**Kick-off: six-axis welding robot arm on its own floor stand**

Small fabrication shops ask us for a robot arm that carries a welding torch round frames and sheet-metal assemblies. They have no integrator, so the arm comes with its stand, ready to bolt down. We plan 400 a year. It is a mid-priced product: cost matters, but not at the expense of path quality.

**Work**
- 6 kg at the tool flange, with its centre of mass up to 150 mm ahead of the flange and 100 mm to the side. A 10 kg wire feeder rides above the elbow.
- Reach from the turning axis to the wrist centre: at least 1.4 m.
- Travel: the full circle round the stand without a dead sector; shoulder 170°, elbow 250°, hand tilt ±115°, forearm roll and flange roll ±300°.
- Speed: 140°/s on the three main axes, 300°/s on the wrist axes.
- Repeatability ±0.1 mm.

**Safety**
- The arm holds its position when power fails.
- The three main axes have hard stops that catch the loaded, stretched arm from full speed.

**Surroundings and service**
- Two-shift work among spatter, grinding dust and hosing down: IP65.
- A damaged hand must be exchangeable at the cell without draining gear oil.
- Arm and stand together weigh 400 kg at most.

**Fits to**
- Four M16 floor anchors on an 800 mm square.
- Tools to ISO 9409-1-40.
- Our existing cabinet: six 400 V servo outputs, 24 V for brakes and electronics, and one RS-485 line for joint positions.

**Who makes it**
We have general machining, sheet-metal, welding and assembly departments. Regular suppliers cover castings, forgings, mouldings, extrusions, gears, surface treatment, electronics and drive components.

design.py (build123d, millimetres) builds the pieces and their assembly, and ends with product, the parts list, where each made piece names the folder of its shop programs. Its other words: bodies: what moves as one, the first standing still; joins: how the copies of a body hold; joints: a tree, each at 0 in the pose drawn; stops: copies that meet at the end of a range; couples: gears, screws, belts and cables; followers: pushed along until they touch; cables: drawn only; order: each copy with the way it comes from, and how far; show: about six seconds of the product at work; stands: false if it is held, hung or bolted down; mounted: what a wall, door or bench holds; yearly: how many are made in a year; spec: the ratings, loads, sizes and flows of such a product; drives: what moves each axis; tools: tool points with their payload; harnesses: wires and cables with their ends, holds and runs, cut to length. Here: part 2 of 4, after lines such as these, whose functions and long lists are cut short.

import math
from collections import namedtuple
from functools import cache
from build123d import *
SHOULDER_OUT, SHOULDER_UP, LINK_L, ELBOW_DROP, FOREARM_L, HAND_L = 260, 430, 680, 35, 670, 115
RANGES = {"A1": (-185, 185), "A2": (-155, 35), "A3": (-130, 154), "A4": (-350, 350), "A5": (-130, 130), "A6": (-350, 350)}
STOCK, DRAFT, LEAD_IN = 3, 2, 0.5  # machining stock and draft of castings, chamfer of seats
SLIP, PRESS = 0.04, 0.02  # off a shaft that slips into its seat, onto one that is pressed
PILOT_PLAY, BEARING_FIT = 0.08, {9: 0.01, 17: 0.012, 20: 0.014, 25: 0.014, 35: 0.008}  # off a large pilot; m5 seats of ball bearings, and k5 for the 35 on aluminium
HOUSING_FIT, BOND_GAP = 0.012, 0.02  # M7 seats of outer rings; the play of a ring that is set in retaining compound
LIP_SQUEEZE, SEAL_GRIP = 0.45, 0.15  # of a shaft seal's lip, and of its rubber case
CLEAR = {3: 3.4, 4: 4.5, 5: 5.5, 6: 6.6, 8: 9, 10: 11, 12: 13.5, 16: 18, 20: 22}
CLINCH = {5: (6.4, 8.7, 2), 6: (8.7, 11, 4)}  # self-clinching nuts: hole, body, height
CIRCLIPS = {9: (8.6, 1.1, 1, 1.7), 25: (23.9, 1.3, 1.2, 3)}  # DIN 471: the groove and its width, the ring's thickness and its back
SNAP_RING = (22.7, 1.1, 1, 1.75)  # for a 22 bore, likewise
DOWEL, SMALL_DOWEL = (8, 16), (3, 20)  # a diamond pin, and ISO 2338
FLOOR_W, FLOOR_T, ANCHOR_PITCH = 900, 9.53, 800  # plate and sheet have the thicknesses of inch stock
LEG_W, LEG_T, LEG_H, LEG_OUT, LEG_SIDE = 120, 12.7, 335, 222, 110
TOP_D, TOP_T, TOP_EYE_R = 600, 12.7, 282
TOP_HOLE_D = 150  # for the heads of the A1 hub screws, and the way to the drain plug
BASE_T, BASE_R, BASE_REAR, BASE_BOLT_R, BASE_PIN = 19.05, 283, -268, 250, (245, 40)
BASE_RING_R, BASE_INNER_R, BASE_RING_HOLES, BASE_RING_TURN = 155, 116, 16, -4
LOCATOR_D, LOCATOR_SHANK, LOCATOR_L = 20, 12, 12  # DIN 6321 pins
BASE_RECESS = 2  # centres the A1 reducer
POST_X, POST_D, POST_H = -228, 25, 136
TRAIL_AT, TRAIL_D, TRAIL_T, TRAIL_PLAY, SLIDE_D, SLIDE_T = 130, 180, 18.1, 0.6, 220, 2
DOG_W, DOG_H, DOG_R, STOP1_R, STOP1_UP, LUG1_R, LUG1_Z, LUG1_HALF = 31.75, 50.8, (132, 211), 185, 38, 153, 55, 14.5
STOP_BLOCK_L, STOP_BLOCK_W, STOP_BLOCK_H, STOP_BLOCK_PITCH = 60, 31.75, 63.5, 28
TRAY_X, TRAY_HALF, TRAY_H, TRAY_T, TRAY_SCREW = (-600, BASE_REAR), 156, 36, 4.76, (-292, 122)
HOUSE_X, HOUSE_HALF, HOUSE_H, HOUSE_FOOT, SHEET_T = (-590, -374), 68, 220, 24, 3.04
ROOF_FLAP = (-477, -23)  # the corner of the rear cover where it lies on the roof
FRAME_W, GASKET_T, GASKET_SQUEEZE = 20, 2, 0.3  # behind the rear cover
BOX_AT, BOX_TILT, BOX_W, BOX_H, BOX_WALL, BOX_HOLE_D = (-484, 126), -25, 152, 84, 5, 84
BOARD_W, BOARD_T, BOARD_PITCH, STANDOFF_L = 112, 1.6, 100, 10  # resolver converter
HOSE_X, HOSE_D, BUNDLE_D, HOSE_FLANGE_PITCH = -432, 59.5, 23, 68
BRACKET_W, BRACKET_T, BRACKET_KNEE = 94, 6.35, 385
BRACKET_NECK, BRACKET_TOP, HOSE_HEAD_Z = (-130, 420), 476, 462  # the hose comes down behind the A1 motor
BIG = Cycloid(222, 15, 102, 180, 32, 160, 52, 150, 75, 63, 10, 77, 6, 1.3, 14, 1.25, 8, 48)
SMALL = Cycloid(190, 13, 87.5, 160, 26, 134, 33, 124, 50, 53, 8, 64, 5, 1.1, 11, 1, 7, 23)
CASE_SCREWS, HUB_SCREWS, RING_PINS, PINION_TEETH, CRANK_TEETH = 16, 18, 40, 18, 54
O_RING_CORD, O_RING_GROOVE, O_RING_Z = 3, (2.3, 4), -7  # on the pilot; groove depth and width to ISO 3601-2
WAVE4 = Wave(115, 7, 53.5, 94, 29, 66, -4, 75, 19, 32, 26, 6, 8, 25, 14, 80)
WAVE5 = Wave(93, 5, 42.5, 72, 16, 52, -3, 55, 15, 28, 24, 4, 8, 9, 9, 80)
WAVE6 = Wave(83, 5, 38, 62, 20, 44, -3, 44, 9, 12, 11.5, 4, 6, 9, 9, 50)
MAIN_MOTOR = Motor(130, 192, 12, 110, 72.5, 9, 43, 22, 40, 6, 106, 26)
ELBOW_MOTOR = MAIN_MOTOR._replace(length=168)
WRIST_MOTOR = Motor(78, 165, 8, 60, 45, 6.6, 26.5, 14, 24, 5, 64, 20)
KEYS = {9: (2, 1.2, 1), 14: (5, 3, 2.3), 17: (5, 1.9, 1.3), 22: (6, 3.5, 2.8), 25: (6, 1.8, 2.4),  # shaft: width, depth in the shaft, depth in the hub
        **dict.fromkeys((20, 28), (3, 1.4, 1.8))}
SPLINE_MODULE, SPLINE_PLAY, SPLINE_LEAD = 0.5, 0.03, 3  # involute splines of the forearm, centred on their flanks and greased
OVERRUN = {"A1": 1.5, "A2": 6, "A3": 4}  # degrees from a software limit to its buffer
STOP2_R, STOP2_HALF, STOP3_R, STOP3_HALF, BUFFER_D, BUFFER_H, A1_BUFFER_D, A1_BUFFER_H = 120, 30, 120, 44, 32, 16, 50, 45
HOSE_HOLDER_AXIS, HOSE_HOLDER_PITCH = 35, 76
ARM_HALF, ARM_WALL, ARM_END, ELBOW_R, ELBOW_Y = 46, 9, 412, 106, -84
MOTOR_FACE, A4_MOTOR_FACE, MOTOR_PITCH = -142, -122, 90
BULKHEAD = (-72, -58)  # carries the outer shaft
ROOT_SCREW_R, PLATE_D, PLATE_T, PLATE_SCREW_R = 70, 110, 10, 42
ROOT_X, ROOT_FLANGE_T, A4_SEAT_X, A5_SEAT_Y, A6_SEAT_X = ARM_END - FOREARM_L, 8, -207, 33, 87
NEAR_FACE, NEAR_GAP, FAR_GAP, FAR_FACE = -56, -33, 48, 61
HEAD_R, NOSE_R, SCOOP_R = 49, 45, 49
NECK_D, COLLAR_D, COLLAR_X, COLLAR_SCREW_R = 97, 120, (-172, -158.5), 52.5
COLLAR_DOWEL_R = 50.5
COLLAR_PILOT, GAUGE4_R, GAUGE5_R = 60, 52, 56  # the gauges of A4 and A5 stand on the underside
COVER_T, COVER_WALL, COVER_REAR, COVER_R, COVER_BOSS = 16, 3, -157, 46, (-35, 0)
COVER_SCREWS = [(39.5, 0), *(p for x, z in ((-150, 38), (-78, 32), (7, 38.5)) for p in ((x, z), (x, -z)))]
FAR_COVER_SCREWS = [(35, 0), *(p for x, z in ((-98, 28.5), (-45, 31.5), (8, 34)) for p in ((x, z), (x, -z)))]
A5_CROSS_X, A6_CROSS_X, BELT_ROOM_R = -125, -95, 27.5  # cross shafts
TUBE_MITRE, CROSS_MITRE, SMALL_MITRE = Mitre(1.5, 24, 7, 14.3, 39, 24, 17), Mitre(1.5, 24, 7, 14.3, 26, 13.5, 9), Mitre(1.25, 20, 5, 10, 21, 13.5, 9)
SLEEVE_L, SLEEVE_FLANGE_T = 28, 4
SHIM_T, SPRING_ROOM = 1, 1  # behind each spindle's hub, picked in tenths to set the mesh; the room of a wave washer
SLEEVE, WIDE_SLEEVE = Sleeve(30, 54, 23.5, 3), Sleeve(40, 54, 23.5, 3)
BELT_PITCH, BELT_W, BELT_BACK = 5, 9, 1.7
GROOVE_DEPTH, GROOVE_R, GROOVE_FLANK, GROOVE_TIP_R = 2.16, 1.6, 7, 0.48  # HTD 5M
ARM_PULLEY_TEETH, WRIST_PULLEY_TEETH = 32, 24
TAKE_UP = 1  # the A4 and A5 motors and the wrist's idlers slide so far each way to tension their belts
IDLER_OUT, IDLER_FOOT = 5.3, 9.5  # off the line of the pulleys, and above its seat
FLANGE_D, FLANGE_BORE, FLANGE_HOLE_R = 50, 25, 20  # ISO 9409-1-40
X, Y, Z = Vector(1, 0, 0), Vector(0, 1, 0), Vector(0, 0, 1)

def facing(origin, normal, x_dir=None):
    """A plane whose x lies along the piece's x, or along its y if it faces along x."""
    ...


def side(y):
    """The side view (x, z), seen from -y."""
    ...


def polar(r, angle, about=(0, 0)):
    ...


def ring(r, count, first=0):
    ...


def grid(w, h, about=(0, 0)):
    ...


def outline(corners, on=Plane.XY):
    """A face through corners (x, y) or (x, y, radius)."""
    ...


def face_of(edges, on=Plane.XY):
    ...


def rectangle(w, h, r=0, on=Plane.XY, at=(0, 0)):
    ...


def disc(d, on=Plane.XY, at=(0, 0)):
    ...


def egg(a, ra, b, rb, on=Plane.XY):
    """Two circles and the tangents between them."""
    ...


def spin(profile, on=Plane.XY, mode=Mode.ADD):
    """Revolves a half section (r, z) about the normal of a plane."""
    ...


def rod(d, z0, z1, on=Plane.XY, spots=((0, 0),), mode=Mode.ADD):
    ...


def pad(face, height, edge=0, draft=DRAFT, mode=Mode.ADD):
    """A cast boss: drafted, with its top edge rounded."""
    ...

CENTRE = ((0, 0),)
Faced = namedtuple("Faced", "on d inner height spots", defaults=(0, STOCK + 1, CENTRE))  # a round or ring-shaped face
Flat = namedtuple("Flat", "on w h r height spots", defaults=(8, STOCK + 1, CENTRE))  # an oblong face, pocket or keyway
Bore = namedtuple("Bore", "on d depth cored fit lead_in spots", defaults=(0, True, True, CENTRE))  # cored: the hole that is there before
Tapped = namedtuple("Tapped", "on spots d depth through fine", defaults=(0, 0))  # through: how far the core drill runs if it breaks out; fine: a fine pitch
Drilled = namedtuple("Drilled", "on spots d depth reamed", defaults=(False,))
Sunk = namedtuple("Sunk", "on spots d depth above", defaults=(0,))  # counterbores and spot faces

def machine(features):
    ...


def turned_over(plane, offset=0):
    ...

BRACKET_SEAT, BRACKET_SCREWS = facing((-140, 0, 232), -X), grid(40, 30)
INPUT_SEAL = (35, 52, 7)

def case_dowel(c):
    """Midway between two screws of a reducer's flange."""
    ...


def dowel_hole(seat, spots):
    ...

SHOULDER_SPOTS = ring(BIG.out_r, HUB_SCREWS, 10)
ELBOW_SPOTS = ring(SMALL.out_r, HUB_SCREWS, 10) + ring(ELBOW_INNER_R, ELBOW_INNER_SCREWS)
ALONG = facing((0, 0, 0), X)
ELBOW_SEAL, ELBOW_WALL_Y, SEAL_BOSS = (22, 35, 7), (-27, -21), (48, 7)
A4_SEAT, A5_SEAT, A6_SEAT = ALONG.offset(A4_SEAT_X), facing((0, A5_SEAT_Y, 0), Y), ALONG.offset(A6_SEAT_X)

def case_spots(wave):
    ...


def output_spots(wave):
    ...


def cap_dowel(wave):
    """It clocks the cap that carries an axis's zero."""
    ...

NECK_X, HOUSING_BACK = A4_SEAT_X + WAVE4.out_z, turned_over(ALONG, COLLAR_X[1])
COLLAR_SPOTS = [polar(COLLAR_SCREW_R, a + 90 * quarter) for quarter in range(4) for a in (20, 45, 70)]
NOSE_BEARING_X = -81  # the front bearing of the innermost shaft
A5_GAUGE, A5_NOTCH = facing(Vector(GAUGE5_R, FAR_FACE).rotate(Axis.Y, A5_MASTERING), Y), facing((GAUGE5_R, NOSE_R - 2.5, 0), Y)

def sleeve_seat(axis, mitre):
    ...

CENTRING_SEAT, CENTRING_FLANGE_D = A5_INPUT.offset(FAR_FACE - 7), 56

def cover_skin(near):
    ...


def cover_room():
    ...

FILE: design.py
def cover_cuts(near):
    screws, slot = (COVER_SCREWS, [Flat(Plane.XY.offset(COVER_T + 0.7), 2, 18, 1, 1, [COVER_BOSS])]) if near else (FAR_COVER_SCREWS, [])
    return [Flat(turned_over(Plane.XY), 220, 106, height=3, spots=[(-55, 0)]), Drilled(turned_over(Plane.XY), screws, CLEAR[4], COVER_T),
            Flat(turned_over(Plane.XY, COVER_T - COVER_WALL), 45 - A5_CROSS_X, 45, 22.5, 3, [(A5_CROSS_X / 2, 0)]), Sunk(Plane.XY.offset(COVER_T), screws, 8, 6), *slot]


def make_wrist_cover(near):
    with BuildPart() as cover:
        add(cover_skin(near))
        add(cover_room(), mode=Mode.SUBTRACT)
        machine(cover_cuts(near))
    return cover.part


HEAD_NEAR, HEAD_FILLER = side(NEAR_GAP + 1), facing((0, 6, HEAD_R - 1.5), Z)
HEAD_SEAL, HEAD_BEARING_DEPTH = (30, 42, 4), 11.5  # on the near trunnion


@cache
def head_skin():
    with BuildPart() as skin:
        spin([(0, 20), (NOSE_R, 20), (37, 42, 40), (NOSE_R - 1, 62), (0, 62)], facing((0, 0, 0), X, -Z))  # blends the barrel into the nose
        rod(200, -A5_SEAT_Y - 2, -NEAR_GAP + 1, side(0), mode=Mode.INTERSECT)
        spin([(0, -A5_SEAT_Y - 2), (HEAD_R, -A5_SEAT_Y - 2), (HEAD_R + 1, 0), (HEAD_R - 1, -NEAR_GAP + 1, 18), (0, -NEAR_GAP + 1)], facing((0, 0, 0), -Y, -X))
        spin([(0, 25), (24, 25), (NOSE_R, 55, 25), (NOSE_R - 0.5, A6_SEAT_X + STOCK), (0, A6_SEAT_X + STOCK)], facing((0, 0, 0), X, -Z))
    return skin.part


HEAD_CUTS = [Faced(A5_SEAT, 2 * HEAD_R + 2, 0, 10), Bore(A5_SEAT, WAVE5.body_d, WAVE5.back + 0.5), Tapped(A5_SEAT, case_spots(WAVE5), 4, 11.5),
             Faced(HEAD_NEAR, 2 * HEAD_R + 2, 0, 10), Bore(HEAD_NEAR, HEAD_SEAL[1] - HOUSING_FIT, HEAD_BEARING_DEPTH), Sunk(HEAD_NEAR, CENTRE, 38, 50),
             Faced(A6_SEAT, 96), Bore(A6_SEAT, WAVE6.body_d, WAVE6.back + 1), Bore(A6_SEAT, SLEEVE.flange_d + 2, 41, fit=False), Tapped(A6_SEAT, case_spots(WAVE6), 4, 11),
             Drilled(A6_SEAT, cap_dowel(WAVE6), SMALL_DOWEL[0], 11, True), Sunk(A5_NOTCH, CENTRE, 10, 0, 3), Drilled(A5_NOTCH, CENTRE, 6, 0.5),
             Bore(sleeve_seat(ALONG, SMALL_MITRE), SLEEVE.d, 36), Tapped(sleeve_seat(ALONG, SMALL_MITRE), ring(SLEEVE.screw_r, 4, 45), SLEEVE.screw, 7.5),
             Sunk(HEAD_FILLER, CENTRE, 15, 0, 4), Tapped(HEAD_FILLER, CENTRE, 10, 11, 31, 1)]


def make_swing_head():
    with BuildPart() as head:
        add(head_skin())
        machine(HEAD_CUTS)
    return head.part


# ================================================================ pedestal, base and boxes
BASE_BOLTS, BASE_SCREWS = ring(BASE_BOLT_R, 3), ring(BASE_RING_R, BASE_RING_HOLES, BASE_RING_TURN)  # the screws come up through the top disc, and make one plate of the two
BASE_HOLES = ring(BASE_RING_R, BASE_RING_HOLES, BASE_RING_TURN - 180 / BASE_RING_HOLES) + ring(BASE_INNER_R, BASE_RING_HOLES, BASE_RING_TURN - 180 / BASE_RING_HOLES)
BASE_PINS = [BASE_PIN, tuple(Vector(BASE_PIN).rotate(Axis.Z, -120))[:2]]
TRAY_SCREWS = grid(0, 2 * TRAY_SCREW[1], (TRAY_SCREW[0], 0))
BASE_TOP, TRAY_TOP = Plane.XY.offset(BASE_T), Plane.XY.offset(BASE_T + TRAY_T)
HOUSE_TOP = facing((HOSE_X, 0, BASE_T + TRAY_T + HOUSE_H), Z)
HOUSE_FEET = grid(154, 2 * HOUSE_HALF + 30, (BOX_AT[0], 0))
HOUSE_REAR = facing((HOUSE_X[0], 0, TRAY_TOP.origin.Z), X)
REAR_SCREWS = [spot for z in (19, 112, 205) for spot in grid(109, 0, (0, z))]
BOX_SEATS = [Plane((BOX_AT[0], way * HOUSE_HALF, BOX_AT[1]), X.rotate(Axis.Y, -BOX_TILT), Y * way) for way in (-1, 1)]
BOX_SCREWS, LID_SCREWS, HOSE_SCREWS = grid(96, 96), grid(BOX_W - 18, BOX_W - 18), grid(HOSE_FLANGE_PITCH, HOSE_FLANGE_PITCH)
GRIP_SCREWS, GRIP_Z = grid(36, 64), 26  # they draw the cable grip of a hose flange tight
SOCKET_SEAT = facing((-BOX_W / 2, 0, 46), -X)
DATA_SOCKET_AT, GAUGE_SOCKET_AT = (42, 0), (42, 26)
DATA_SOCKET_SCREWS, POWER_SOCKET_SCREWS = grid(24, 24, DATA_SOCKET_AT), grid(103, 32)  # M23 flange; heavy-duty size 16B
HOUSE_EARTH, BASE_EARTH = facing((HOUSE_X[1], -20, 112), X), facing((-238, -52, BASE_T), Z)
LOCK_WASHER_T = 0.7  # its teeth bite through the paint, at the earth points and under the screws of both boxes and their lids
BRACKET_HEAD, HOSE_HOLDER_SCREWS = facing((BRACKET_NECK[0] + BRACKET_T, 0, HOSE_HEAD_Z), X, -Y), grid(HOSE_HOLDER_PITCH, 0)


def make_floor_plate():
    with BuildPart() as plate:
        extrude(rectangle(FLOOR_W, FLOOR_W, 2), FLOOR_T)
        rod(20, 0, FLOOR_T, spots=grid(ANCHOR_PITCH, ANCHOR_PITCH), mode=Mode.SUBTRACT)
    return plate.part


def make_leg():
    with BuildPart() as leg:
        extrude(rectangle(LEG_W, LEG_H), LEG_T)
    return leg.part


TOP_FACE = Plane.XY.offset(TOP_T)
TOP_CUT_HOLES = [(CLEAR[20], BASE_BOLTS), (TOP_HOLE_D, CENTRE)]
TOP_JIG_HOLES = [Drilled(TOP_FACE, BASE_PINS, LOCATOR_SHANK, TOP_T + 1, True), Drilled(TOP_FACE, BASE_SCREWS, CLEAR[8], TOP_T + 1), Tapped(TOP_FACE, ring(TOP_EYE_R, 4, 52), 10, TOP_T + 3)]


def make_top_disc():
    with BuildPart() as top:
        rod(TOP_D, 0, TOP_T)
        for d, spots in TOP_CUT_HOLES:
            rod(d, 0, TOP_T, spots=spots, mode=Mode.SUBTRACT)
        machine(TOP_JIG_HOLES)
    return top.part


def base_outline():
    """Three corners on one circle, with bowed sides and a tongue under the tray."""
    upper = [polar(BASE_R, 14.5), polar(217, 60), polar(BASE_R, 105.5), polar(BASE_R, 125), polar(BASE_R, 146)]
    lower = [(x, -y) for x, y in reversed(upper)]
    tongue = [upper[-1], (BASE_REAR + 1, upper[-1][1]), (BASE_REAR + 1, 142), (-316, 142)]
    tongue += [(x, -y) for x, y in reversed(tongue)]
    arcs = [lower[:3], lower[2:], [lower[-1], (BASE_R, 0), upper[0]], upper[:3], upper[2:]]
    return face_of([*(Edge.make_three_point_arc(*arc) for arc in arcs), *(Edge.make_line(p, q) for p, q in zip(tongue, tongue[1:]))])


TRAIL_SWING = RANGES["A1"][1] + OVERRUN["A1"] - 180 + LUG1_HALF
STOP_BLOCKS = [Rot(0, 0, TRAIL_AT + hand * TRAIL_SWING) * Pos(STOP1_R, hand * (DOG_W / 2 + A1_BUFFER_H + STOP_BLOCK_W / 2), BASE_T) * Rot(0, 0, 90 + 90 * hand) for hand in (-1, 1)]
STOP_BLOCK_SCREWS, STOP_BLOCK_FACE = grid(STOP_BLOCK_PITCH, 0), facing((0, STOP_BLOCK_W / 2, STOP1_UP), Y)
STOP_BLOCK_CUTS = [Drilled(Plane.XY.offset(STOP_BLOCK_H), STOP_BLOCK_SCREWS, CLEAR[12], STOP_BLOCK_H + 1), Tapped(STOP_BLOCK_FACE, CENTRE, 10, 15)]
TRAIL_LAND = Faced(Plane.XY.offset(TRAIL_T), BIG.nose_d + 6, BIG.out_d - 20, 2)  # 0.9 under the reducer's nose, however thick the plate comes
BASE_CUT_HOLES = [(CLEAR[20], BASE_BOLTS), (60, CENTRE)]
BASE_CUTS = [Bore(BASE_TOP, BIG.out_d, BASE_RECESS, 60), dowel_hole(BASE_TOP.offset(-BASE_RECESS), [(-BIG.dowel_r, 0)])]
BASE_JIG_HOLES = [Tapped(BASE_TOP, TRAY_SCREWS, 12, BASE_T, BASE_T), Tapped(BASE_TOP, [(POST_X, 0)], 12, BASE_T, BASE_T), Tapped(BASE_TOP, BASE_SCREWS, 8, BASE_T, BASE_T),
                  Tapped(BASE_TOP, [tuple((block * Pos(*spot)).position)[:2] for block in STOP_BLOCKS for spot in STOP_BLOCK_SCREWS], 12, BASE_T, BASE_T), Tapped(BASE_EARTH, CENTRE, 6, 12),
                  Drilled(BASE_TOP, BASE_PINS, LOCATOR_D, BASE_T + 1, True), Drilled(BASE_TOP, ring(BIG.out_r, HUB_SCREWS, 10), CLEAR[10], BASE_T + 1), Drilled(BASE_TOP, BASE_HOLES, CLEAR[8], 8)]


def make_base_plate():
    with BuildPart() as plate:
        extrude(base_outline(), BASE_T)
        for d, spots in BASE_CUT_HOLES:
            rod(d, 0, BASE_T, spots=spots, mode=Mode.SUBTRACT)
        machine(BASE_CUTS + BASE_JIG_HOLES)
    return plate.part


def make_trailing_ring():
    """It turns on the greased hub of the A1 reducer, between the slide washer and the reducer's nose."""
    with BuildPart() as trailing:
        extrude(egg((0, 0), TRAIL_D / 2, (DOG_R[0], 0), 26), BASE_T)
        extrude(outline([(0, -DOG_W / 2), (DOG_R[1], -DOG_W / 2, 3), (DOG_R[1], DOG_W / 2, 3), (0, DOG_W / 2)]), BASE_T)
        rod(BIG.out_d + TRAIL_PLAY, 0, BASE_T, mode=Mode.SUBTRACT)
        machine([TRAIL_LAND])
    return trailing.part


def make_trailing_dog():
    """It stands on the ring's arm, and passes the blow from the column's lug to the buffer at one height."""
    with BuildPart() as dog:
        extrude(rectangle(DOG_R[1] - DOG_R[0], DOG_W, at=(sum(DOG_R) / 2, 0)), DOG_H)
    return dog.part


def make_slide_washer():
    return make_ring(BIG.out_d + TRAIL_PLAY, SLIDE_D, 0, SLIDE_T)


def make_stop_block():
    with BuildPart() as block:
        extrude(rectangle(STOP_BLOCK_L, STOP_BLOCK_W), STOP_BLOCK_H)
        machine(STOP_BLOCK_CUTS)
    return block.part


POST = [(0, -16), (5, -16), (6, -15), (6, -4), (4.7, -4), (4.7, 0), (POST_D / 2, 0), (POST_D / 2, POST_H - 2), (POST_D / 2 - 2, POST_H), (0, POST_H)]
POST_CUTS = [Drilled(Plane.XY.offset(POST_H), CENTRE, 6, 0.5), Drilled(facing((POST_D / 2, 0, 20), X), CENTRE, 6, POST_D)]  # the gauge's notch, and a hole for a tommy bar


def make_mastering_post():
    with BuildPart() as post:
        spin(POST)
        machine(POST_CUTS)
    return post.part


# Bent sheet: one face's path through the section, the plane of that section, the width, the holes as (plane, spots, d),
# and by how much the last leg and its bend are narrower
Bent = namedtuple("Bent", "path t radius on width holes notch", defaults=(0,))
HOUSE_Z = (BASE_T + TRAY_T + SHEET_T, HOUSE_TOP.origin.Z)
TRAY = Bent([(TRAY_HALF, BASE_T + TRAY_T - TRAY_H), (TRAY_HALF, BASE_T + TRAY_T), (-TRAY_HALF, BASE_T + TRAY_T), (-TRAY_HALF, BASE_T + TRAY_T - TRAY_H)],
            TRAY_T, 5, ALONG.offset(TRAY_X[0]), TRAY_X[1] - TRAY_X[0], [(TRAY_TOP, TRAY_SCREWS, CLEAR[12]), (TRAY_TOP, HOUSE_FEET, CLEAR[8])])
HOUSE_EDGE = HOUSE_HALF + HOUSE_FOOT + 3


def wall_holes(seat):
    y = seat.origin.Y
    return [(TRAY_TOP.offset(SHEET_T), [spot for spot in HOUSE_FEET if spot[1] * y > 0], CLEAR[8]), (seat, CENTRE, BOX_HOLE_D), (seat, BOX_SCREWS, CLINCH[5][0])]


HOUSE = Bent([(HOUSE_HALF, HOUSE_Z[1]), (-HOUSE_HALF, HOUSE_Z[1]), (-HOUSE_HALF, HOUSE_Z[0]), (-HOUSE_EDGE, HOUSE_Z[0])], SHEET_T, 3.5, ALONG.offset(HOUSE_X[0]),
             HOUSE_X[1] - HOUSE_X[0], [*wall_holes(BOX_SEATS[0]), (HOUSE_TOP, CENTRE, HOSE_D + 2), (HOUSE_TOP, HOSE_SCREWS, CLINCH[6][0])])
HOUSE_WALL = HOUSE._replace(path=[(HOUSE_EDGE, HOUSE_Z[0]), (HOUSE_HALF, HOUSE_Z[0]), (HOUSE_HALF, HOUSE_Z[1] - SHEET_T)], holes=wall_holes(BOX_SEATS[1]))
HOUSE_IN = HOUSE_HALF - SHEET_T
COVER_INSIDE = HOUSE_REAR.offset(GASKET_SQUEEZE - GASKET_T)
REAR_COVER = Bent([(COVER_INSIDE.origin.X, TRAY_TOP.origin.Z + 1), (COVER_INSIDE.origin.X, HOUSE_Z[1] + 0.6), (ROOF_FLAP[0], HOUSE_Z[1] + 0.6)],
                  SHEET_T, 3.5, side(HOUSE_HALF), 2 * HOUSE_HALF, [(COVER_INSIDE, REAR_SCREWS, CLEAR[5])], HOUSE_HALF + ROOF_FLAP[1])
BRACKET_X = BRACKET_SEAT.origin.X - BRACKET_T
BRACKET = Bent([(BRACKET_NECK[0], BRACKET_TOP), BRACKET_NECK, (BRACKET_X, BRACKET_KNEE), (BRACKET_X, 202)],
               BRACKET_T, 8, side(BRACKET_W / 2), BRACKET_W,
               [(BRACKET_SEAT.offset(BRACKET_T), BRACKET_SCREWS, CLEAR[6]), (turned_over(BRACKET_HEAD, -BRACKET_T), HOSE_HOLDER_SCREWS, 6)])


def make_bent_sheet(sheet):
    """Tray, connection housing, its rear cover and the hose bracket; the metal lies to the left of the path."""
    path = [Vector(p) for p in sheet.path]
    lefts = [Z.cross(q - p).normalized() for p, q in zip(path, path[1:])]
    outer, inner = [], []
    for p, before, after in zip(path, [lefts[0], *lefts], [*lefts, lefts[-1]]):
        q, turn = p + (before + after) * (sheet.t / (1 + before.dot(after))), before.cross(after).Z
        outer.append((p.X, p.Y, sheet.radius + sheet.t * (turn > 0))[:3 if abs(turn) > 0.01 else 2])
        inner.append((q.X, q.Y, sheet.radius + sheet.t * (turn < 0))[:3 if abs(turn) > 0.01 else 2])
    with BuildPart() as bent:
        extrude(outline(outer + inner[::-1], sheet.on), sheet.width)
        for plane, spots, d in sheet.holes:
            rod(d, -sheet.t, 0, plane, spots, Mode.SUBTRACT)
        if sheet.notch:
            (x, y), (end, _) = sheet.path[-2:]
            corners = [(x - sheet.t, y - sheet.radius), (end, y - sheet.radius), (end, y + sheet.t), (x - sheet.t, y + sheet.t)]
            extrude(outline(corners, sheet.on.offset(sheet.width)), -sheet.notch, mode=Mode.SUBTRACT)
    return bent.part


FRONT_EARTH = (HOUSE_EARTH.origin.Y, HOUSE_EARTH.origin.Z - TRAY_TOP.origin.Z)
FLOOR_Z = SHEET_T + HOUSE.radius + 0.5  # the housing's floor lies above the bends of its feet


def house_section():
    return outline([(-HOUSE_IN, 0), (HOUSE_IN, 0), (HOUSE_IN, HOUSE_H - SHEET_T), (-HOUSE_IN, HOUSE_H - SHEET_T, HOUSE.radius)])


def make_front_plate():
    with BuildPart() as plate:
        extrude(house_section(), SHEET_T)
        rod(CLEAR[6], 0, SHEET_T, spots=[FRONT_EARTH], mode=Mode.SUBTRACT)
    return plate.part


def make_housing_floor():
    with BuildPart() as floor:
        extrude(rectangle(HOUSE_X[1] - HOUSE_X[0] - 2 * SHEET_T, 2 * HOUSE_IN), SHEET_T)
    return floor.part


def make_rear_frame(thickness, hole_d):
    """The frame that is welded into the housing's rear, and the gasket on it."""
    with BuildPart() as frame:
        low, high = FLOOR_Z + SHEET_T + FRAME_W, HOUSE_H - SHEET_T - FRAME_W
        extrude(house_section(), thickness)
        extrude(rectangle(2 * (HOUSE_IN - FRAME_W), high - low, 10, at=(0, (low + high) / 2)), thickness, mode=Mode.SUBTRACT)
        rod(hole_d, 0, thickness, spots=REAR_SCREWS, mode=Mode.SUBTRACT)
    return frame.part


def box_skin():
    with BuildPart() as skin:
        pad(rectangle(BOX_W, BOX_W, 6, turned_over(Plane.XY, BOX_H + 2)), BOX_H + 4, draft=1)
        pad(rectangle(126, 62, 6, SOCKET_SEAT.offset(-4), (0, 5)), 6)
    return skin.part


def box_room():
    with BuildPart() as room:
        wall, boss, socket = BOX_W / 2 - BOX_WALL + 0.5, BOX_W / 2 - 16, BOX_W / 2 - 9
        half = [(wall, boss, 3), (boss, boss, 6), (boss, wall, 3), (-boss, wall, 3), (-boss, boss, 3), (-socket, boss, 3)]
        pad(outline(half + [(x, -y, r) for x, y, r in reversed(half)], turned_over(Plane.XY, BOX_H + 30)), BOX_H + 30 - BOX_WALL, draft=1)
    return room.part


def box_cuts(power):
    top, floor = Plane.XY.offset(BOX_H), turned_over(Plane.XY)
    sockets = [Flat(SOCKET_SEAT.offset(-12), 86, 34, 8, 12)] if power else [Sunk(SOCKET_SEAT, [DATA_SOCKET_AT], 22, 12), Tapped(SOCKET_SEAT, [GAUGE_SOCKET_AT], 12, 14, 14, 1.5)]
    return [Flat(floor, BOX_W + 8, BOX_W + 8, height=3), Bore(floor, BOX_HOLE_D, BOX_WALL + 1, fit=False), Drilled(floor, BOX_SCREWS, CLEAR[5], BOX_WALL + 1),
            Flat(top, BOX_W + 8, BOX_W + 8, height=3), Tapped(top, LID_SCREWS, 5, 11),
            Flat(SOCKET_SEAT, 134, 80, height=3), *sockets, Tapped(SOCKET_SEAT, POWER_SOCKET_SCREWS if power else DATA_SOCKET_SCREWS, 4 if power else 3, 12, 12)]


def make_box(power):
    """The converter box on the near side, and the box of the motor connector on the far side."""
    with BuildPart() as box:
        add(box_skin())
        add(box_room(), mode=Mode.SUBTRACT)
        machine(box_cuts(power))
    return box.part


BOARD_SCREWS = grid(BOARD_PITCH, BOARD_PITCH)


def make_box_lid(board):
    with BuildPart() as lid:
        extrude(rectangle(BOX_W, BOX_W, 6), SHEET_T)
        rod(CLEAR[5], 0, SHEET_T, spots=LID_SCREWS, mode=Mode.SUBTRACT)
        if board:
            rod(4.2, 0, SHEET_T, spots=BOARD_SCREWS, mode=Mode.SUBTRACT)
    return lid.part


def make_converter_board():
    with BuildPart() as board:
        extrude(rectangle(BOARD_W, BOARD_W), BOARD_T)
        rod(3.2, 0, BOARD_T, spots=BOARD_SCREWS, mode=Mode.SUBTRACT)
    return board.part


# ================================================================ turned pieces, as half sections (r, z)
def stepped(z0, outside, inside=(), lead=LEAD_IN):
    """A half section from steps (diameter, end) and cones (diameter, diameter, end) outside and inside, with a lead-in at each mouth and end."""
    def steps(rows, way):
        points = [p for row, start in zip(rows, [z0, *(row[-1] for row in rows)]) for p in ((row[0] / 2, start), (row[-2] / 2, row[-1]))]
        (ra, za), (rb, zb) = points[0], points[-1]
        first = [(ra + way * lead, za), (ra, za + lead)] if ra and len(rows[0]) == 2 else points[:1]
        last = [(rb, zb - lead), (rb + way * lead, zb)] if rb and len(rows[-1]) == 2 else points[-1:]
        return list(dict.fromkeys(first + points[1:-1] + last))
    end = outside[-1][-1]
    return steps(outside, -1) + (steps(inside, 1)[::-1] if inside else [(0, end), (0, z0)])


def make_turned(profile, cuts=(), keyway=None):
    """A turned piece with its holes and its keyway (bore, from, to)."""
    with BuildPart() as piece:
        spin(profile)
        machine(cuts)
        if keyway:
            hub_keyway(*keyway)
    return piece.part


def hub_keyway(d, z0, z1):
    w, _, deep = KEYS[d]
    extrude(rectangle(d / 2 + deep, w, on=Plane.XY.offset(z0), at=((d / 2 + deep) / 2, 0)), z1 - z0, mode=Mode.SUBTRACT)


KEY_L = {d: 6 if d < 10 else 10 for d in KEYS}


def key_seat(d, z):
    return Plane((d / 2 - KEYS[d][1], 0, z), Z, X)


def shaft_keyway(d, z):
    return Flat(key_seat(d, z), KEY_L[d], KEYS[d][0], KEYS[d][0] / 2, KEYS[d][1] + 1)

def gear_outline(module, teeth, on, first=0, backlash=0.08, addendum=1):
    """Involute teeth, 20 degrees."""
    pitch_r, pressure = module * teeth / 2, math.radians(20)
    base, root, tip = pitch_r * math.cos(pressure), pitch_r - 1.25 * module, pitch_r + addendum * module

    def half(r):
        roll = math.acos(min(base / r, 1))
        return math.degrees((math.pi * module / 2 - backlash) / (2 * pitch_r) + math.tan(pressure) - pressure - math.tan(roll) + roll)
    start, edges = max(base, root), []
    for k in range(teeth):
        a, b = first + 360 * k / teeth, first + 360 * (k + 1) / teeth
        up, down = ([polar(r, a + way * half(r)) for r in (start, (start + tip) / 2, tip)] for way in (-1, 1))
        gap = [down[0], polar(root, a + half(root)), polar(root, b - half(root)), polar(start, b - half(start))]
        edges += [Edge.make_three_point_arc(*up), Edge.make_line(up[2], down[2]), Edge.make_three_point_arc(*down[::-1]),
                  *(Edge.make_line(p, q) for p, q in zip(gap, gap[1:]) if math.dist(p, q) > 1e-6)]
    return face_of(edges, on)


# Input pinions of the cycloidal reducers; z = 0 is the motor's flange. A cone leads each land into its seal
Pinion = namedtuple("Pinion", "module steps teeth_z screw_l")
MAIN_PINION = Pinion(BIG.module, [(INPUT_SEAL[0], 40.5), (INPUT_SEAL[0], 31.5, 44.5), (19, 62)], (62, 72), 45)
ELBOW_PINION = Pinion(SMALL.module, [(INPUT_SEAL[0], 47), (ELBOW_SEAL[0], 74.5), (ELBOW_SEAL[0], 20.4, 76.3), (15, 86.5)], (86.5, 95), 70)
HUB_Z = 3
PINION_KEYWAY = (MAIN_MOTOR.shaft_d, HUB_Z, 33)


def pinion_blank(pinion):
    end = pinion.teeth_z[1]
    return stepped(HUB_Z, [*pinion.steps, (pinion.module * (PINION_TEETH + 2), end)], [(MAIN_MOTOR.shaft_d, MAIN_MOTOR.shaft_l), (CLEAR[MAIN_MOTOR.end_screw], end)])


def make_pinion(pinion):
    with BuildPart() as piece:
        spin(pinion_blank(pinion))
        start = Plane.XY.offset(pinion.teeth_z[0])
        extrude(disc(40, start) - gear_outline(pinion.module, PINION_TEETH, start), pinion.teeth_z[1] - pinion.teeth_z[0], mode=Mode.SUBTRACT)
        hub_keyway(*PINION_KEYWAY)
    return piece.part


def bearing_seat(d):
    return d + BEARING_FIT[d]


def clip_groove(d, start):
    """The steps of a seat that ends in a circlip's groove."""
    return [(bearing_seat(d), start), (CIRCLIPS[d][0], start + CIRCLIPS[d][1])]


def spline_neck(teeth):
    """Just under the roots, so that the hob runs out."""
    return round(SPLINE_MODULE * (teeth - 2.6), 1)


def spline_steps(teeth, start, end):
    """The blank of a spline, whose teeth taper off at both ends."""
    neck, tip = spline_neck(teeth), SPLINE_MODULE * (teeth + 2)
    return [(neck, tip, start + SPLINE_LEAD), (tip, end - SPLINE_LEAD), (tip, neck, end)]


def spline_socket(teeth, on=Plane.XY):
    return gear_outline(SPLINE_MODULE, teeth, on, backlash=0, addendum=1.25)


def make_splined(blank, teeth, start, end):
    with BuildPart() as piece:
        add(blank)
        on = Plane.XY.offset(start)
        extrude(disc(spline_neck(teeth) + 4, on) - gear_outline(SPLINE_MODULE, teeth, on, backlash=SPLINE_PLAY), end - start, mode=Mode.SUBTRACT)
    return piece.part


# The three coaxial drives of the forearm; z is the arm's x. In the wrist, hardened stub shafts run in bearings and seals;
# long tubes from the belt case plug onto their splines, so that the wrist comes off whole and full of oil.
# The splines (teeth, from, to) meet 3 mm after each other, first A5, then A4, then A6, and each is found by rocking its pulley
A4_SPLINE, A5_SPLINE, A6_SPLINE = (47, 377, 395), (33, 356, 377), (15, 333, 348)
PLATE_Z, GENERATOR_Z, NECK_Z = ARM_END + 4 - PLATE_T, FOREARM_L + A4_SEAT_X - WAVE4.back, FOREARM_L + NECK_X
STUB_NOSE, SMALL_MITRE_Z = FOREARM_L + A5_CROSS_X - TUBE_MITRE.front - 5, FOREARM_L + A6_CROSS_X - SMALL_MITRE.back
SMALL_CLIP_Z, STUB_END = FOREARM_L + A6_CROSS_X - SMALL_MITRE.front, FOREARM_L + NOSE_BEARING_X + 5
PLATE_SEAL, CUP_SEAL, NECK_SEAL, INNER_SEAL, NEEDLE_BEARING = (30, 40, 7), (24, WAVE4.out_bore, 4), (22, WAVE4.out_bore, 7), (9, 13, 3), (9, 13, 10)
Stub = namedtuple("Stub", "spline outside inside keys")
A4_STUB = Stub(A4_SPLINE, [*spline_steps(*A4_SPLINE), (spline_neck(A4_SPLINE[0]), 402), (24, bearing_seat(25), 403), *clip_groove(25, PLATE_Z - CIRCLIPS[25][1]), (bearing_seat(25), PLATE_Z + 7),
                     (27.6, PLATE_SEAL[0], PLATE_Z + 10), (PLATE_SEAL[0], GENERATOR_Z), *clip_groove(25, GENERATOR_Z + WAVE4.hub_l), (bearing_seat(25), 451.5),
                     (bearing_seat(25), CUP_SEAL[0], 452.5), (CUP_SEAL[0], 464), (CUP_SEAL[0], 21.5, 467)], [(18, 467)], [(25, GENERATOR_Z + 7)])
A5_STUB = Stub(A5_SPLINE, [*spline_steps(*A5_SPLINE), (spline_neck(A5_SPLINE[0]), 469), (19.5, NECK_SEAL[0], 472), (NECK_SEAL[0], NECK_Z), (bearing_seat(17), STUB_NOSE)],
               [(NEEDLE_BEARING[1] - HOUSING_FIT, 370), (10.5, STUB_NOSE - 4.5), (INNER_SEAL[1], STUB_NOSE)], [(17, 513)])
A6_NECK = spline_neck(A6_SPLINE[0])
A6_STUB = Stub(A6_SPLINE, [*spline_steps(*A6_SPLINE), (A6_NECK, 353), (A6_NECK, 9 - SLIP / 2, 356), (9 - SLIP / 2, STUB_NOSE - 1), (9 - SLIP / 2, bearing_seat(9), STUB_NOSE),
                     (bearing_seat(9), STUB_NOSE + 5), (11.2, SMALL_MITRE_Z), *clip_groove(9, SMALL_CLIP_Z), (bearing_seat(9), STUB_END)],
               [(3.7, 0, A6_SPLINE[1] + 3.2), (0, STUB_END)], [(9, SMALL_MITRE_Z + 5)])
# The tubes' seats are (diameter, from, to), their splined sockets (teeth, from, to). The slenderest would whirl at 9,000 rpm, and runs at 5,490 at most.
# With half of its teeth bearing, the motor's 1.3 N m puts 6 MPa on their flanks
Shaft = namedtuple("Shaft", "d wall seats sockets keys")
THRUST_Z, COUPLING_END, COUPLING_SPLINE = -123, -116.2, (A6_SPLINE[0], -102, -87)
A4_SOCKET, A5_SOCKET, A6_SOCKET = ((teeth, start - 1.5, end - SPLINE_LEAD) for teeth, start, end in (A4_SPLINE, A5_SPLINE, A6_SPLINE))
OUTER_SHAFT = Shaft(28.575, 3, [(28 + PRESS, -88, -62)], [A4_SOCKET], [(28, -80)])
MIDDLE_SHAFT = Shaft(20.637, 2.5, [(bearing_seat(20), -113.5, -92)], [A5_SOCKET], [(20, -106.5)])
INNER_SHAFT = Shaft(12.7, 3, [], [(COUPLING_SPLINE[0], COUPLING_SPLINE[1] + SPLINE_LEAD, COUPLING_SPLINE[2]), A6_SOCKET], [])
# The A6 motor's shaft bottoms in the coupling, and through a wave washer presses the three rear bearings against the bulkhead
COUPLING = stepped(MOTOR_FACE + HUB_Z + 0.5, [(23.5, THRUST_Z), (bearing_seat(20), COUPLING_END), (A6_NECK, COUPLING_SPLINE[1]), *spline_steps(*COUPLING_SPLINE)],
                   [(WRIST_MOTOR.shaft_d, MOTOR_FACE + WRIST_MOTOR.shaft_l), (0, COUPLING_SPLINE[2])])
COUPLING_KEYWAY = (WRIST_MOTOR.shaft_d, MOTOR_FACE + HUB_Z + 0.5, THRUST_Z - 0.2)


def stub_profile(stub):
    return stepped(stub.spline[1], stub.outside, stub.inside, 0.3)


def make_stub_shaft(stub):
    return make_splined(make_turned(stub_profile(stub), keyways(stub)), *stub.spline)


def make_coupling():
    return make_splined(make_turned(COUPLING, keyway=COUPLING_KEYWAY), *COUPLING_SPLINE)


def shaft_ends(shaft):
    return (shaft.seats + shaft.sockets)[0][1], shaft.sockets[-1][2]


def keyways(shaft):
    return [shaft_keyway(*key) for key in shaft.keys]


def tube_seat(d, start, end):
    return [(d / 2 - 0.2, start), (d / 2, start + 1), (d / 2, end)]


def make_forearm_shaft(shaft):
    with BuildPart() as piece:
        rod(shaft.d, *shaft_ends(shaft))
        for d, start, end in shaft.seats:
            spin([*tube_seat(d, start, end), (shaft.d, end), (shaft.d, start)], mode=Mode.SUBTRACT)
        rod(shaft.d - 2 * shaft.wall, *shaft_ends(shaft), mode=Mode.SUBTRACT)
        for teeth, start, end in shaft.sockets:
            extrude(spline_socket(teeth, Plane.XY.offset(start)), end - start, mode=Mode.SUBTRACT)
        machine(keyways(shaft))
    return piece.part


def pulley_d(teeth):
    return round(teeth * BELT_PITCH / math.pi - 1.14, 2)


# Pulleys
Pulley = namedtuple("Pulley", "profile teeth teeth_z keyway cuts", defaults=(None, ()))
ARM_PULLEY_D, WRIST_PULLEY_D = pulley_d(ARM_PULLEY_TEETH), pulley_d(WRIST_PULLEY_TEETH)
PULLEY_WEB_Z = WRIST_MOTOR.shaft_l + 2  # the end screw clamps the web to the end of the motor's shaft, and the hub stays clear of its shoulder
MOTOR_PULLEY = Pulley(stepped(HUB_Z + 0.5, [(28, 20.5), (55, 22), (ARM_PULLEY_D, 33)], [(14, WRIST_MOTOR.shaft_l), (CLEAR[WRIST_MOTOR.end_screw], PULLEY_WEB_Z), (20, 33)]),
                      ARM_PULLEY_TEETH, (22, 33), (14, HUB_Z + 0.5, 20))
PULLEY_RELIEF_Z = BULKHEAD[0] - 2  # the A4 tube's press fit ends here, so that it leaves the bearing's seat its size
A4_PULLEY = Pulley(stepped(-100, [(ARM_PULLEY_D, -89), (55, -87.5), (38.5, BULKHEAD[0]), (bearing_seat(35), -63)], [(32 + BOND_GAP, -93), (26, -88), (28, PULLEY_RELIEF_Z), (28.5, -63)]),
                   ARM_PULLEY_TEETH, (-100, -89), (28, -93, -63))
A5_PULLEY = Pulley(stepped(THRUST_Z, [(42, -120), (ARM_PULLEY_D, -109), (55, -107.5), (35, -101), (23.5, -100)], [(32.4, -115), (17, -113.5), (20, -100)], 0.3),
                   ARM_PULLEY_TEETH, (-120, -109), (20, -115, -100))  # the bearing in its rear is free across the axis, and takes thrust only
SPINDLE_END = -9.7  # short of a hub's face, so that the end screw clamps the hub
END_WASHER_T = 1.6  # it bridges the bore, so its screw is tightened to 1.2 N m only (1.5 kN), and locked
END_THREAD = Tapped(turned_over(Plane.XY, SPINDLE_END), CENTRE, 4, 10)
SPINDLE_SEAL, SLEEVE_END = (14, 22, 3), 31.8
SEAL_LAND = (SPINDLE_SEAL[0], SLEEVE_L + 1.2, SLEEVE_END + 0.5)
JOURNAL = [(9 - SLIP / 2, 0.5), (9.4, 10 - SLIP / 4, 1), (10 - SLIP / 4, SLEEVE_L)]  # its step stays clear of the shim
PULLEY_SHAFT = Pulley(stepped(SPINDLE_END, [*JOURNAL, (12.8, *SEAL_LAND[:2]), SEAL_LAND[::2], (40, 33.5), (WRIST_PULLEY_D, 43.5), (20 + 3 * PRESS, 45)], lead=0.3),
                      WRIST_PULLEY_TEETH, (33.5, 43.5), cuts=[shaft_keyway(9, -5), END_THREAD])
PULLEY_FLANGE = stepped(43.5, [(40, 45)], [(20, 45)], 0.3)
INPUT_END = 53.7
INPUT_SHAFT = stepped(SPINDLE_END, [*JOURNAL, (13, 45), (9 - SLIP / 2, INPUT_END)], lead=0.3)
INPUT_SHAFT_KEYS = [(9, -5), (9, 49.5)]
INPUT_SHAFT_CUTS = [*(shaft_keyway(*key) for key in INPUT_SHAFT_KEYS), END_THREAD, END_THREAD._replace(on=Plane.XY.offset(INPUT_END))]
IDLER_POST = stepped(0, [(15, IDLER_FOOT), (10, IDLER_FOOT + 8.7)], [(4 + 2 * TAKE_UP, IDLER_FOOT + 8.7)], 0.3)


def groove_flank(teeth):
    """Half a belt groove on the x axis: its bottom, both ends of the straight flank, and the middle and the end of the tip's rounding."""
    rim, along, across = pulley_d(teeth) / 2, Vector(polar(1, GROOVE_FLANK)), Vector(polar(1, 90 + GROOVE_FLANK))
    foot = X * (rim - GROOVE_DEPTH + GROOVE_R) + across * GROOVE_R
    beside = foot + across * GROOVE_TIP_R
    centre = beside + along * (math.sqrt((rim - GROOVE_TIP_R) ** 2 - beside.dot(across) ** 2) - beside.dot(along))
    return [X * (rim - GROOVE_DEPTH), foot, *(centre + out.normalized() * GROOVE_TIP_R for out in (-across, centre.normalized() - across, centre))]


def pulley_outline(teeth, on):
    upper, pitch = groove_flank(teeth), 360 / teeth
    lower = [Vector(p.X, -p.Y) for p in upper]
    runs = [lower[:1:-1], lower[2:0:-1], [lower[1], *upper[:2]], upper[1:3], upper[2:], [upper[-1], Vector(polar(pulley_d(teeth) / 2, pitch / 2)), lower[-1].rotate(Axis.Z, pitch)]]
    return face_of([(Edge.make_three_point_arc if len(run) == 3 else Edge.make_line)(*(p.rotate(Axis.Z, k * pitch) for p in run)) for k in range(teeth) for run in runs], on)


def make_pulley(pulley):
    (low, high), d = pulley.teeth_z, pulley_d(pulley.teeth)
    with BuildPart() as piece:
        add(make_turned(pulley.profile, pulley.cuts, pulley.keyway))
        start = Plane.XY.offset(low)
        extrude(disc(d + 1, start) - disc(d - 5, start), high - low, mode=Mode.SUBTRACT)
        extrude(pulley_outline(pulley.teeth, start) - disc(d - 6, start), high - low)
    return piece.part


def sleeve_bores(inset=0):
    return [(22 - HOUSING_FIT, inset + 6), (18, SLEEVE_L - 6 - SPRING_ROOM), (22, SLEEVE_END)]


def spacer_profile(start, end):
    return stepped(start, [(13, end)], [(10.1, end)], 0.2)


# Two bearings 6900. The end screw clamps their inner rings through a spacer; the outer ring at the gear lies between its shoulder and a snap ring,
# and a wave washer preloads the other, which floats. The shaft's seal lies outside it
SLEEVE_BOSS, SLEEVE_MOUTH = (28, SLEEVE_END), -3.5
CENTRING_INSET = 3  # the A5 wave generator stands close before its sleeve, so bearing and snap ring lie deeper there
BEARING_SPACER, SHORT_SPACER, HUB_SPACER = spacer_profile(6, SLEEVE_L - 6), spacer_profile(CENTRING_INSET + 6, SLEEVE_L - 6), spacer_profile(0, CENTRING_INSET)
CENTRING_FLANGE = (SLEEVE_L - 1, SLEEVE_L + 1)  # under the heads of the A5 output screws
CENTRING_SLEEVE = stepped(0, [(WAVE5.out_bore - SLIP / 2, CENTRING_FLANGE[0]), (CENTRING_FLANGE_D, CENTRING_FLANGE[1]), SLEEVE_BOSS], sleeve_bores(CENTRING_INSET))
CENTRING_HOLES = [Drilled(Plane.XY.offset(CENTRING_FLANGE[1]), output_spots(WAVE5), CLEAR[4], 2.5)]


def sleeve_profile(sleeve):
    d = sleeve.d - SLIP / 2
    return stepped(SLEEVE_MOUTH, [(d - 2, d, -1.5), (d, SLEEVE_L - SLEEVE_FLANGE_T), (sleeve.flange_d, SLEEVE_L), SLEEVE_BOSS], sleeve_bores())


def make_sleeve(profile, holes, inset=0):
    groove, width, thickness, _ = SNAP_RING
    with BuildPart() as sleeve:
        spin(profile)
        rod(groove, inset - thickness, inset - thickness + width, mode=Mode.SUBTRACT)
        machine(holes)
    return sleeve.part


def sleeve_holes(sleeve):
    return [Drilled(Plane.XY.offset(SLEEVE_L), ring(sleeve.screw_r, 4, 45), CLEAR[sleeve.screw], SLEEVE_FLANGE_T + 0.5)]


# Seal caps, which clamp the wrist reducers; z = 0 is the reducer's seat
Cap = namedtuple("Cap", "wave profile top seal seal_z screw_l")
CAP4 = Cap(WAVE4, stepped(0.3, [(121, 15)], [(WAVE4.flange_d, WAVE4.flange_t), (90, 15)]), 15, (WAVE4.out_d, 90, 8), 7, 25)
CAP5 = Cap(WAVE5, stepped(0.3, [(98, 10)], [(WAVE5.flange_d, WAVE5.flange_t), (63, 10)]), 10, (WAVE5.out_d, 63, 5), 5, 20)
CAP6 = Cap(WAVE6, stepped(0.3, [(88, 11), (67, 22)], [(WAVE6.flange_d, WAVE6.flange_t), (56, 15), (60, 22)]), 11, (FLANGE_D, 60, 8), 15, 20)


def cap_holes(cap):
    top, deep = Plane.XY.offset(cap.top), cap.top - cap.wave.flange_t + 0.5
    screws, dowel = Drilled(top, case_spots(cap.wave), CLEAR[4], deep), Drilled(top, cap_dowel(cap.wave), SMALL_DOWEL[0], deep, True)
    if cap is CAP4:
        return [screws, dowel, Drilled(top, [(0, -GAUGE4_R)], 4.5, 0.1)]  # the gauge's notch
    return [screws, dowel, zero_slot(22, 27.5)] if cap is CAP6 else [screws]


def zero_slot(face, inner_r):
    """A 2 mm setting blade enters those of the A6 cap and the tool flange together only at zero"""
    return Flat(Plane.XY.offset(face - 2), 2, 8, 1, 2, [(0, -inner_r - 4)])


# The neck joins the A4 reducer to the wrist housing and carries the A5 stub shaft; z is the wrist's x
NECK = stepped(NECK_X - 3, [(NECK_D, COLLAR_X[0]), (COLLAR_D - 2, COLLAR_D, COLLAR_X[0] + 1), (COLLAR_D, COLLAR_X[1] - 1), (COLLAR_D, COLLAR_D - 2, COLLAR_X[1]), (COLLAR_PILOT - SLIP, COLLAR_X[1] + 3)],
               [(WAVE4.out_d, NECK_X), (41, 40, NECK_X + LEAD_IN), (40, NECK_X + 24), (35, COLLAR_X[1] + 3)])
COLLAR_FRONT, COLLAR_T = Plane.XY.offset(COLLAR_X[1]), COLLAR_X[1] - COLLAR_X[0]
NECK_CUTS = [Drilled(COLLAR_FRONT, COLLAR_SPOTS, CLEAR[4], COLLAR_T + 0.5), Drilled(COLLAR_FRONT, [(0, COLLAR_DOWEL_R)], SMALL_DOWEL[0], COLLAR_T + 0.5, True),
             Tapped(COLLAR_FRONT, [(0, -GAUGE4_R)], 10, COLLAR_T + 3), Tapped(turned_over(Plane.XY, NECK_X), output_spots(WAVE4), 6, 14)]

PLATE_HUB = 20  # the plate centres the wrist on the arm; its bearing lies on the dry side of the seal
BEARING_PLATE = stepped(0, [(PLATE_D - PILOT_PLAY, PLATE_T), (58, PLATE_HUB)], [(37, 7), (33.5, PLATE_HUB - PLATE_SEAL[2]), (PLATE_SEAL[1], PLATE_HUB)])
RETAINER_SPOTS = ring(23, 3)  # washers that clamp the outer ring in its H7 seat
BEARING_PLATE_CUTS = [Drilled(turned_over(Plane.XY), ring(PLATE_SCREW_R, 4, 45), CLEAR[4], PLATE_T + 0.5), Tapped(turned_over(Plane.XY), RETAINER_SPOTS, 4, 10)]

# Tool flange to ISO 9409-1-40-7-M6; z = 0 is the reducer's output face
FLANGE_L = HAND_L - A6_SEAT_X - WAVE6.out_z
TOOL_FLANGE = stepped(-2, [(WAVE6.out_bore - SLIP, 0), (FLANGE_D, FLANGE_L)], [(0, FLANGE_L - 6), (FLANGE_BORE, FLANGE_L)])
TOOL_FLANGE_CUTS = [Tapped(Plane.XY.offset(FLANGE_L), ring(FLANGE_HOLE_R, 8, 90)[1:], 6, 10), Drilled(Plane.XY.offset(FLANGE_L), [(0, FLANGE_HOLE_R)], 6, 7, True),
                    Tapped(turned_over(Plane.XY), output_spots(WAVE6), 4, 9.2), zero_slot(FLANGE_L, FLANGE_D / 2 - 1.2)]

# Gauge cartridge; z = 0 is its seat. The spring holds the pin back against the cap; a dial gauge, screwed on
# in the cap's place
GAUGE_HEX, GAUGE_HEX_H = 13, 5  # for a socket of 13, ISO 272; the cap tightens on its top
GAUGE_CAP_THREAD, GAUGE_CAP_FLOOR = 17.8, 20.5  # where its thread ends, and where the pin bears
GAUGE_HOLDER = [(2, -12), (4.2, -12), (5, -11.2), (5, -3), (3.8, -3), (3.8, 0), (8, 0), (8, GAUGE_HEX_H), (4.7, GAUGE_HEX_H), (4.7, 8), (6, 8), (6, 15), (5, 16), (3.5, 16), (3.5, 2), (2, 2)]
GAUGE_PIN, SHORT_GAUGE_PIN = ([(0, -reach), (0.4, -reach), (1.96, 1.5 - reach), (1.96, 13.5), (3.3, 13.5), (3.3, 15.5), (1.5, 15.5), (1.5, GAUGE_CAP_FLOOR), (0, GAUGE_CAP_FLOOR)] for reach in (28.5, 15))
GAUGE_CAP = [(6, GAUGE_HEX_H), (9, GAUGE_HEX_H), (9, 21), (8, 22), (0, 22), (0, GAUGE_CAP_FLOOR), (5.1, GAUGE_CAP_FLOOR), (5.1, GAUGE_CAP_THREAD), (6, GAUGE_CAP_THREAD)]
GAUGE_SPRING = (6, 0.6, 2, 11.5)  # outside, wire, seat, fitted length
GAUGE_SPRING_TUBE = [(GAUGE_SPRING[0] / 2 - GAUGE_SPRING[1], 0), (GAUGE_SPRING[0] / 2, 0), (GAUGE_SPRING[0] / 2, GAUGE_SPRING[3]), (GAUGE_SPRING[0] / 2 - GAUGE_SPRING[1], GAUGE_SPRING[3])]


def make_gauge_holder():
    with BuildPart() as holder:
        spin(GAUGE_HOLDER)
        extrude(hexagon(GAUGE_HEX, 0), 20, both=True, mode=Mode.INTERSECT)
    return holder.part


# ================================================================ bought units
def make_ring(bore, outside, z0, z1):
    with BuildPart() as piece:
        spin([(bore / 2, z0), (outside / 2, z0), (outside / 2, z1), (bore / 2, z1)])
    return piece.part


def make_lip_seal(bore, outside, width):
    """Its open side, toward the oil, is at z = 0."""
    with BuildPart() as seal:
        k = min(1, width / 5, (outside - bore) / 8)
        a, b = bore / 2 - k * LIP_SQUEEZE, outside / 2 + k * SEAL_GRIP
        spin([(a + k, width), (b, width), (b, 0), (b - 1.5 * k, 0), (b - 1.5 * k, width - 2 * k), (a + 2.5 * k, width - 2 * k), (a + 1.5 * k, k), (a, k), (a, 2.5 * k)])
    return seal.part


def make_wave_washer(bore, outside, thickness):
    """Three waves, which stand 0.2 higher than their room at each side."""
    with BuildPart() as washer:
        rise = SPRING_ROOM + 0.4 - thickness
        rims = [Edge.make_spline([Vector(*polar(d / 2, 15 * k), rise * (1 + math.cos(k * math.pi / 4)) / 2 - 0.2) for k in range(24)], periodic=True) for d in (bore, outside)]
        add(Solid.extrude(Face.make_surface_from_curves(*rims), Z * thickness))
    return washer.part


def make_dowel(d, length):
    return make_turned(stepped(0, [(d, length)], lead=d / 10))


def make_diamond_dowel():
    """It only clocks a reducer, which its pilot centres: its head is 0.1 under the hole, and relieved along x, the line to the axis."""
    d, length = DOWEL
    with BuildPart() as dowel:
        spin(stepped(-length / 2, [(d + PRESS, 0), (d - 0.1, length / 2)], lead=d / 10))
        extrude(disc(2 * d) - outline([(0.4 * d, 0), (0, 0.7 * d), (-0.4 * d, 0), (0, -0.7 * d)]), length, mode=Mode.SUBTRACT)
    return dowel.part


def make_locating_pin(flattened):
    """DIN 6321 B, or C, which bears only across the line to the other pin."""
    with BuildPart() as pin:
        spin(stepped(-LOCATOR_L, [(LOCATOR_SHANK + PRESS, 0), (LOCATOR_D - SLIP / 2, LOCATOR_L - 6), (LOCATOR_D - SLIP / 2, LOCATOR_D - 3.2, LOCATOR_L)]))
        if flattened:
            extrude(disc(2 * LOCATOR_D) - outline([(8, 0), (0, 14), (-8, 0), (0, -14)]), LOCATOR_L, mode=Mode.SUBTRACT)
    return pin.part


def motor_stations(m):
    """Along a motor from its flange: front bearing, stator room, rear bearing, brake, resolver."""
    w = round(m.shaft_d / 2)
    return [-4, -4 - w, *(-round(m.length * f) for f in (0.13, 0.6)), -round(m.length * 0.6) - w, -round(m.length * 0.84), 5 - m.length]


def motor_sockets(m):
    """The mouths of the power and the resolver socket, and the way in which both look."""
    x = m.side / 2 + m.socket_d / 2 + 3
    if m is WRIST_MOTOR:
        return [Vector(x, y, 44 - m.length) for y in (-13, 13)], Z
    if m is ELBOW_MOTOR:
        return [Vector(x + 8, 0, z - m.length) for z in (62, 26)], X
    return [Vector(x, -26, z - m.length) for z in (62, 26)], -Y


def make_motor_case(m):
    z, journal, half = motor_stations(m), m.shaft_d + 1, m.side / 2

    def section(at, inset):
        a, n = half - inset, m.notch - inset
        corner = [(a, n - 3, 2), (n, n, half / 8), (n - 3, a, 2)]
        return outline([(*tuple(Vector(x, y).rotate(Axis.Z, turn))[:2], r) for turn in (0, 90, 180, 270) for x, y, r in corner], Plane.XY.offset(at))
    with BuildPart() as case:
        extrude(rectangle(m.side, m.side, m.side / 12), -m.flange_t)
        rod(m.spigot_d - SLIP / 2, 0, 2.5)
        extrude(section(0, 0.8), 12 - m.length)
        seams = [-m.flange_t + 1, *(-round(m.length * f) for f in (0.22, 0.5, 0.78)), 12 - m.length]
        for start, end in zip(seams, seams[1:]):
            extrude(section(start - 1, 0), end - start + 1)
        loft([section(12 - m.length, 0), section(-m.length, half / 9)], ruled=True)
        cover_screws = [tuple(Vector(0.9 * half, hand * 0.78 * m.notch).rotate(Axis.Z, turn))[:2] for turn in (0, 90, 180, 270) for hand in (-1, 1)]
        rod(round(m.side / 14), -m.length, 9 - m.length, spots=cover_screws, mode=Mode.SUBTRACT)
        rod(round(m.side / 20), 5.5 - m.length, 9 - m.length, spots=cover_screws)
        mouths, way = motor_sockets(m)
        for mouth in mouths:
            rod(m.socket_d, -38, 0, facing(mouth, way))
            extrude(rectangle(m.socket_d - 4, m.socket_d - 4, 3, facing(mouth - way * 26, X)), -m.socket_d / 2 - 5)
        spin([(0, 3), (journal / 2 + 0.5, 3), (journal / 2 + 0.5, z[0]), (journal - 1.5, z[0]), (journal - 1.5, z[1]), (m.bore_d / 2, z[1]), (m.bore_d / 2, z[3]),
              (journal - 1.5, z[3]), (journal - 1.5, z[4]), (m.bore_d / 2 - 4, z[4]), (m.bore_d / 2 - 4, z[6]), (0, z[6])], mode=Mode.SUBTRACT)
        rod(m.hole_d, -m.flange_t, 0, spots=ring(m.hole_r, 4, 45), mode=Mode.SUBTRACT)
    return case.part


def make_motor_rotor(m):
    z, journal = motor_stations(m), m.shaft_d + 1 - SLIP
    with BuildPart() as rotor:
        spin(stepped(z[6] + 2, [(journal, z[3]), (journal + 4, z[3] + 8), (0.58 * m.bore_d, z[2] - 4), (journal + 4, z[1]), (journal, HUB_Z), (m.shaft_d, m.shaft_l)],
                     [(0, m.shaft_l - 18), (m.end_screw, m.shaft_l)]))
        w, _, proud = KEYS[m.shaft_d]
        extrude(rectangle(m.shaft_l * 0.55, w, w / 2, key_seat(m.shaft_d, m.shaft_l / 2)), KEYS[m.shaft_d][1] + proud - 0.2)
    return rotor.part


def motor_parts(m):
    z, journal = motor_stations(m), m.shaft_d + 1
    return {"case": make_motor_case(m), "rotor": make_motor_rotor(m), "stator": make_ring(0.58 * m.bore_d + 1.5, m.bore_d, z[3] + 4, z[2]),
            "bearing": make_ring(journal, 2 * journal - 3, z[1] - z[0], 0), "brake": make_ring(journal + 1, m.bore_d - 8, z[5], z[4]),
            "resolver": make_ring(journal + 1, 2 * journal + 4, z[6], z[5] - 3)}


def crank_spots(c, first=0):
    return ring(c.module * (PINION_TEETH + CRANK_TEETH) / 2, 3, first)


def eccentric_d(c):
    return round(22.4 * c.module)


def carrier_spots(c):
    """The tapped holes of the output face, seen from the link arm."""
    return SHOULDER_SPOTS if c is BIG else ELBOW_SPOTS


def cycloid_case_spots(c):
    return ring(c.case_r, CASE_SCREWS, 0 if c is BIG else 11.25)


def make_cycloid_case(c):
    with BuildPart() as case:
        seat = c.nose_d - 10
        spin(stepped(-c.back, [(c.pilot_d - PILOT_PLAY, 0), (c.flange_d, c.flange_t), (c.nose_d, c.nose_z)], [(seat, -c.disc_t - 1.5), (2 * c.pin_r, c.disc_t + 0.5), (seat, c.nose_z)]))
        rod(c.pin_d, -c.disc_t - 1.5, c.disc_t + 0.5, spots=ring(c.pin_r, RING_PINS))
        rod(CLEAR[c.screw], 0, c.flange_t, spots=cycloid_case_spots(c), mode=Mode.SUBTRACT)
        rod(DOWEL[0], 0, DOWEL[1] / 2 + 1, spots=case_dowel(c), mode=Mode.SUBTRACT)
        deep, wide = O_RING_GROOVE
        revolve(rectangle(2 * deep, wide, on=Plane.XZ, at=(c.pilot_d / 2, O_RING_Z)), Axis.Z, mode=Mode.SUBTRACT)
    return case.part


def make_o_ring(c):
    with BuildPart() as o_ring:
        revolve(disc(O_RING_CORD, Plane.XZ, (c.pilot_d / 2 - O_RING_GROOVE[0] + O_RING_CORD / 2, O_RING_Z)), Axis.Z)
    return o_ring.part
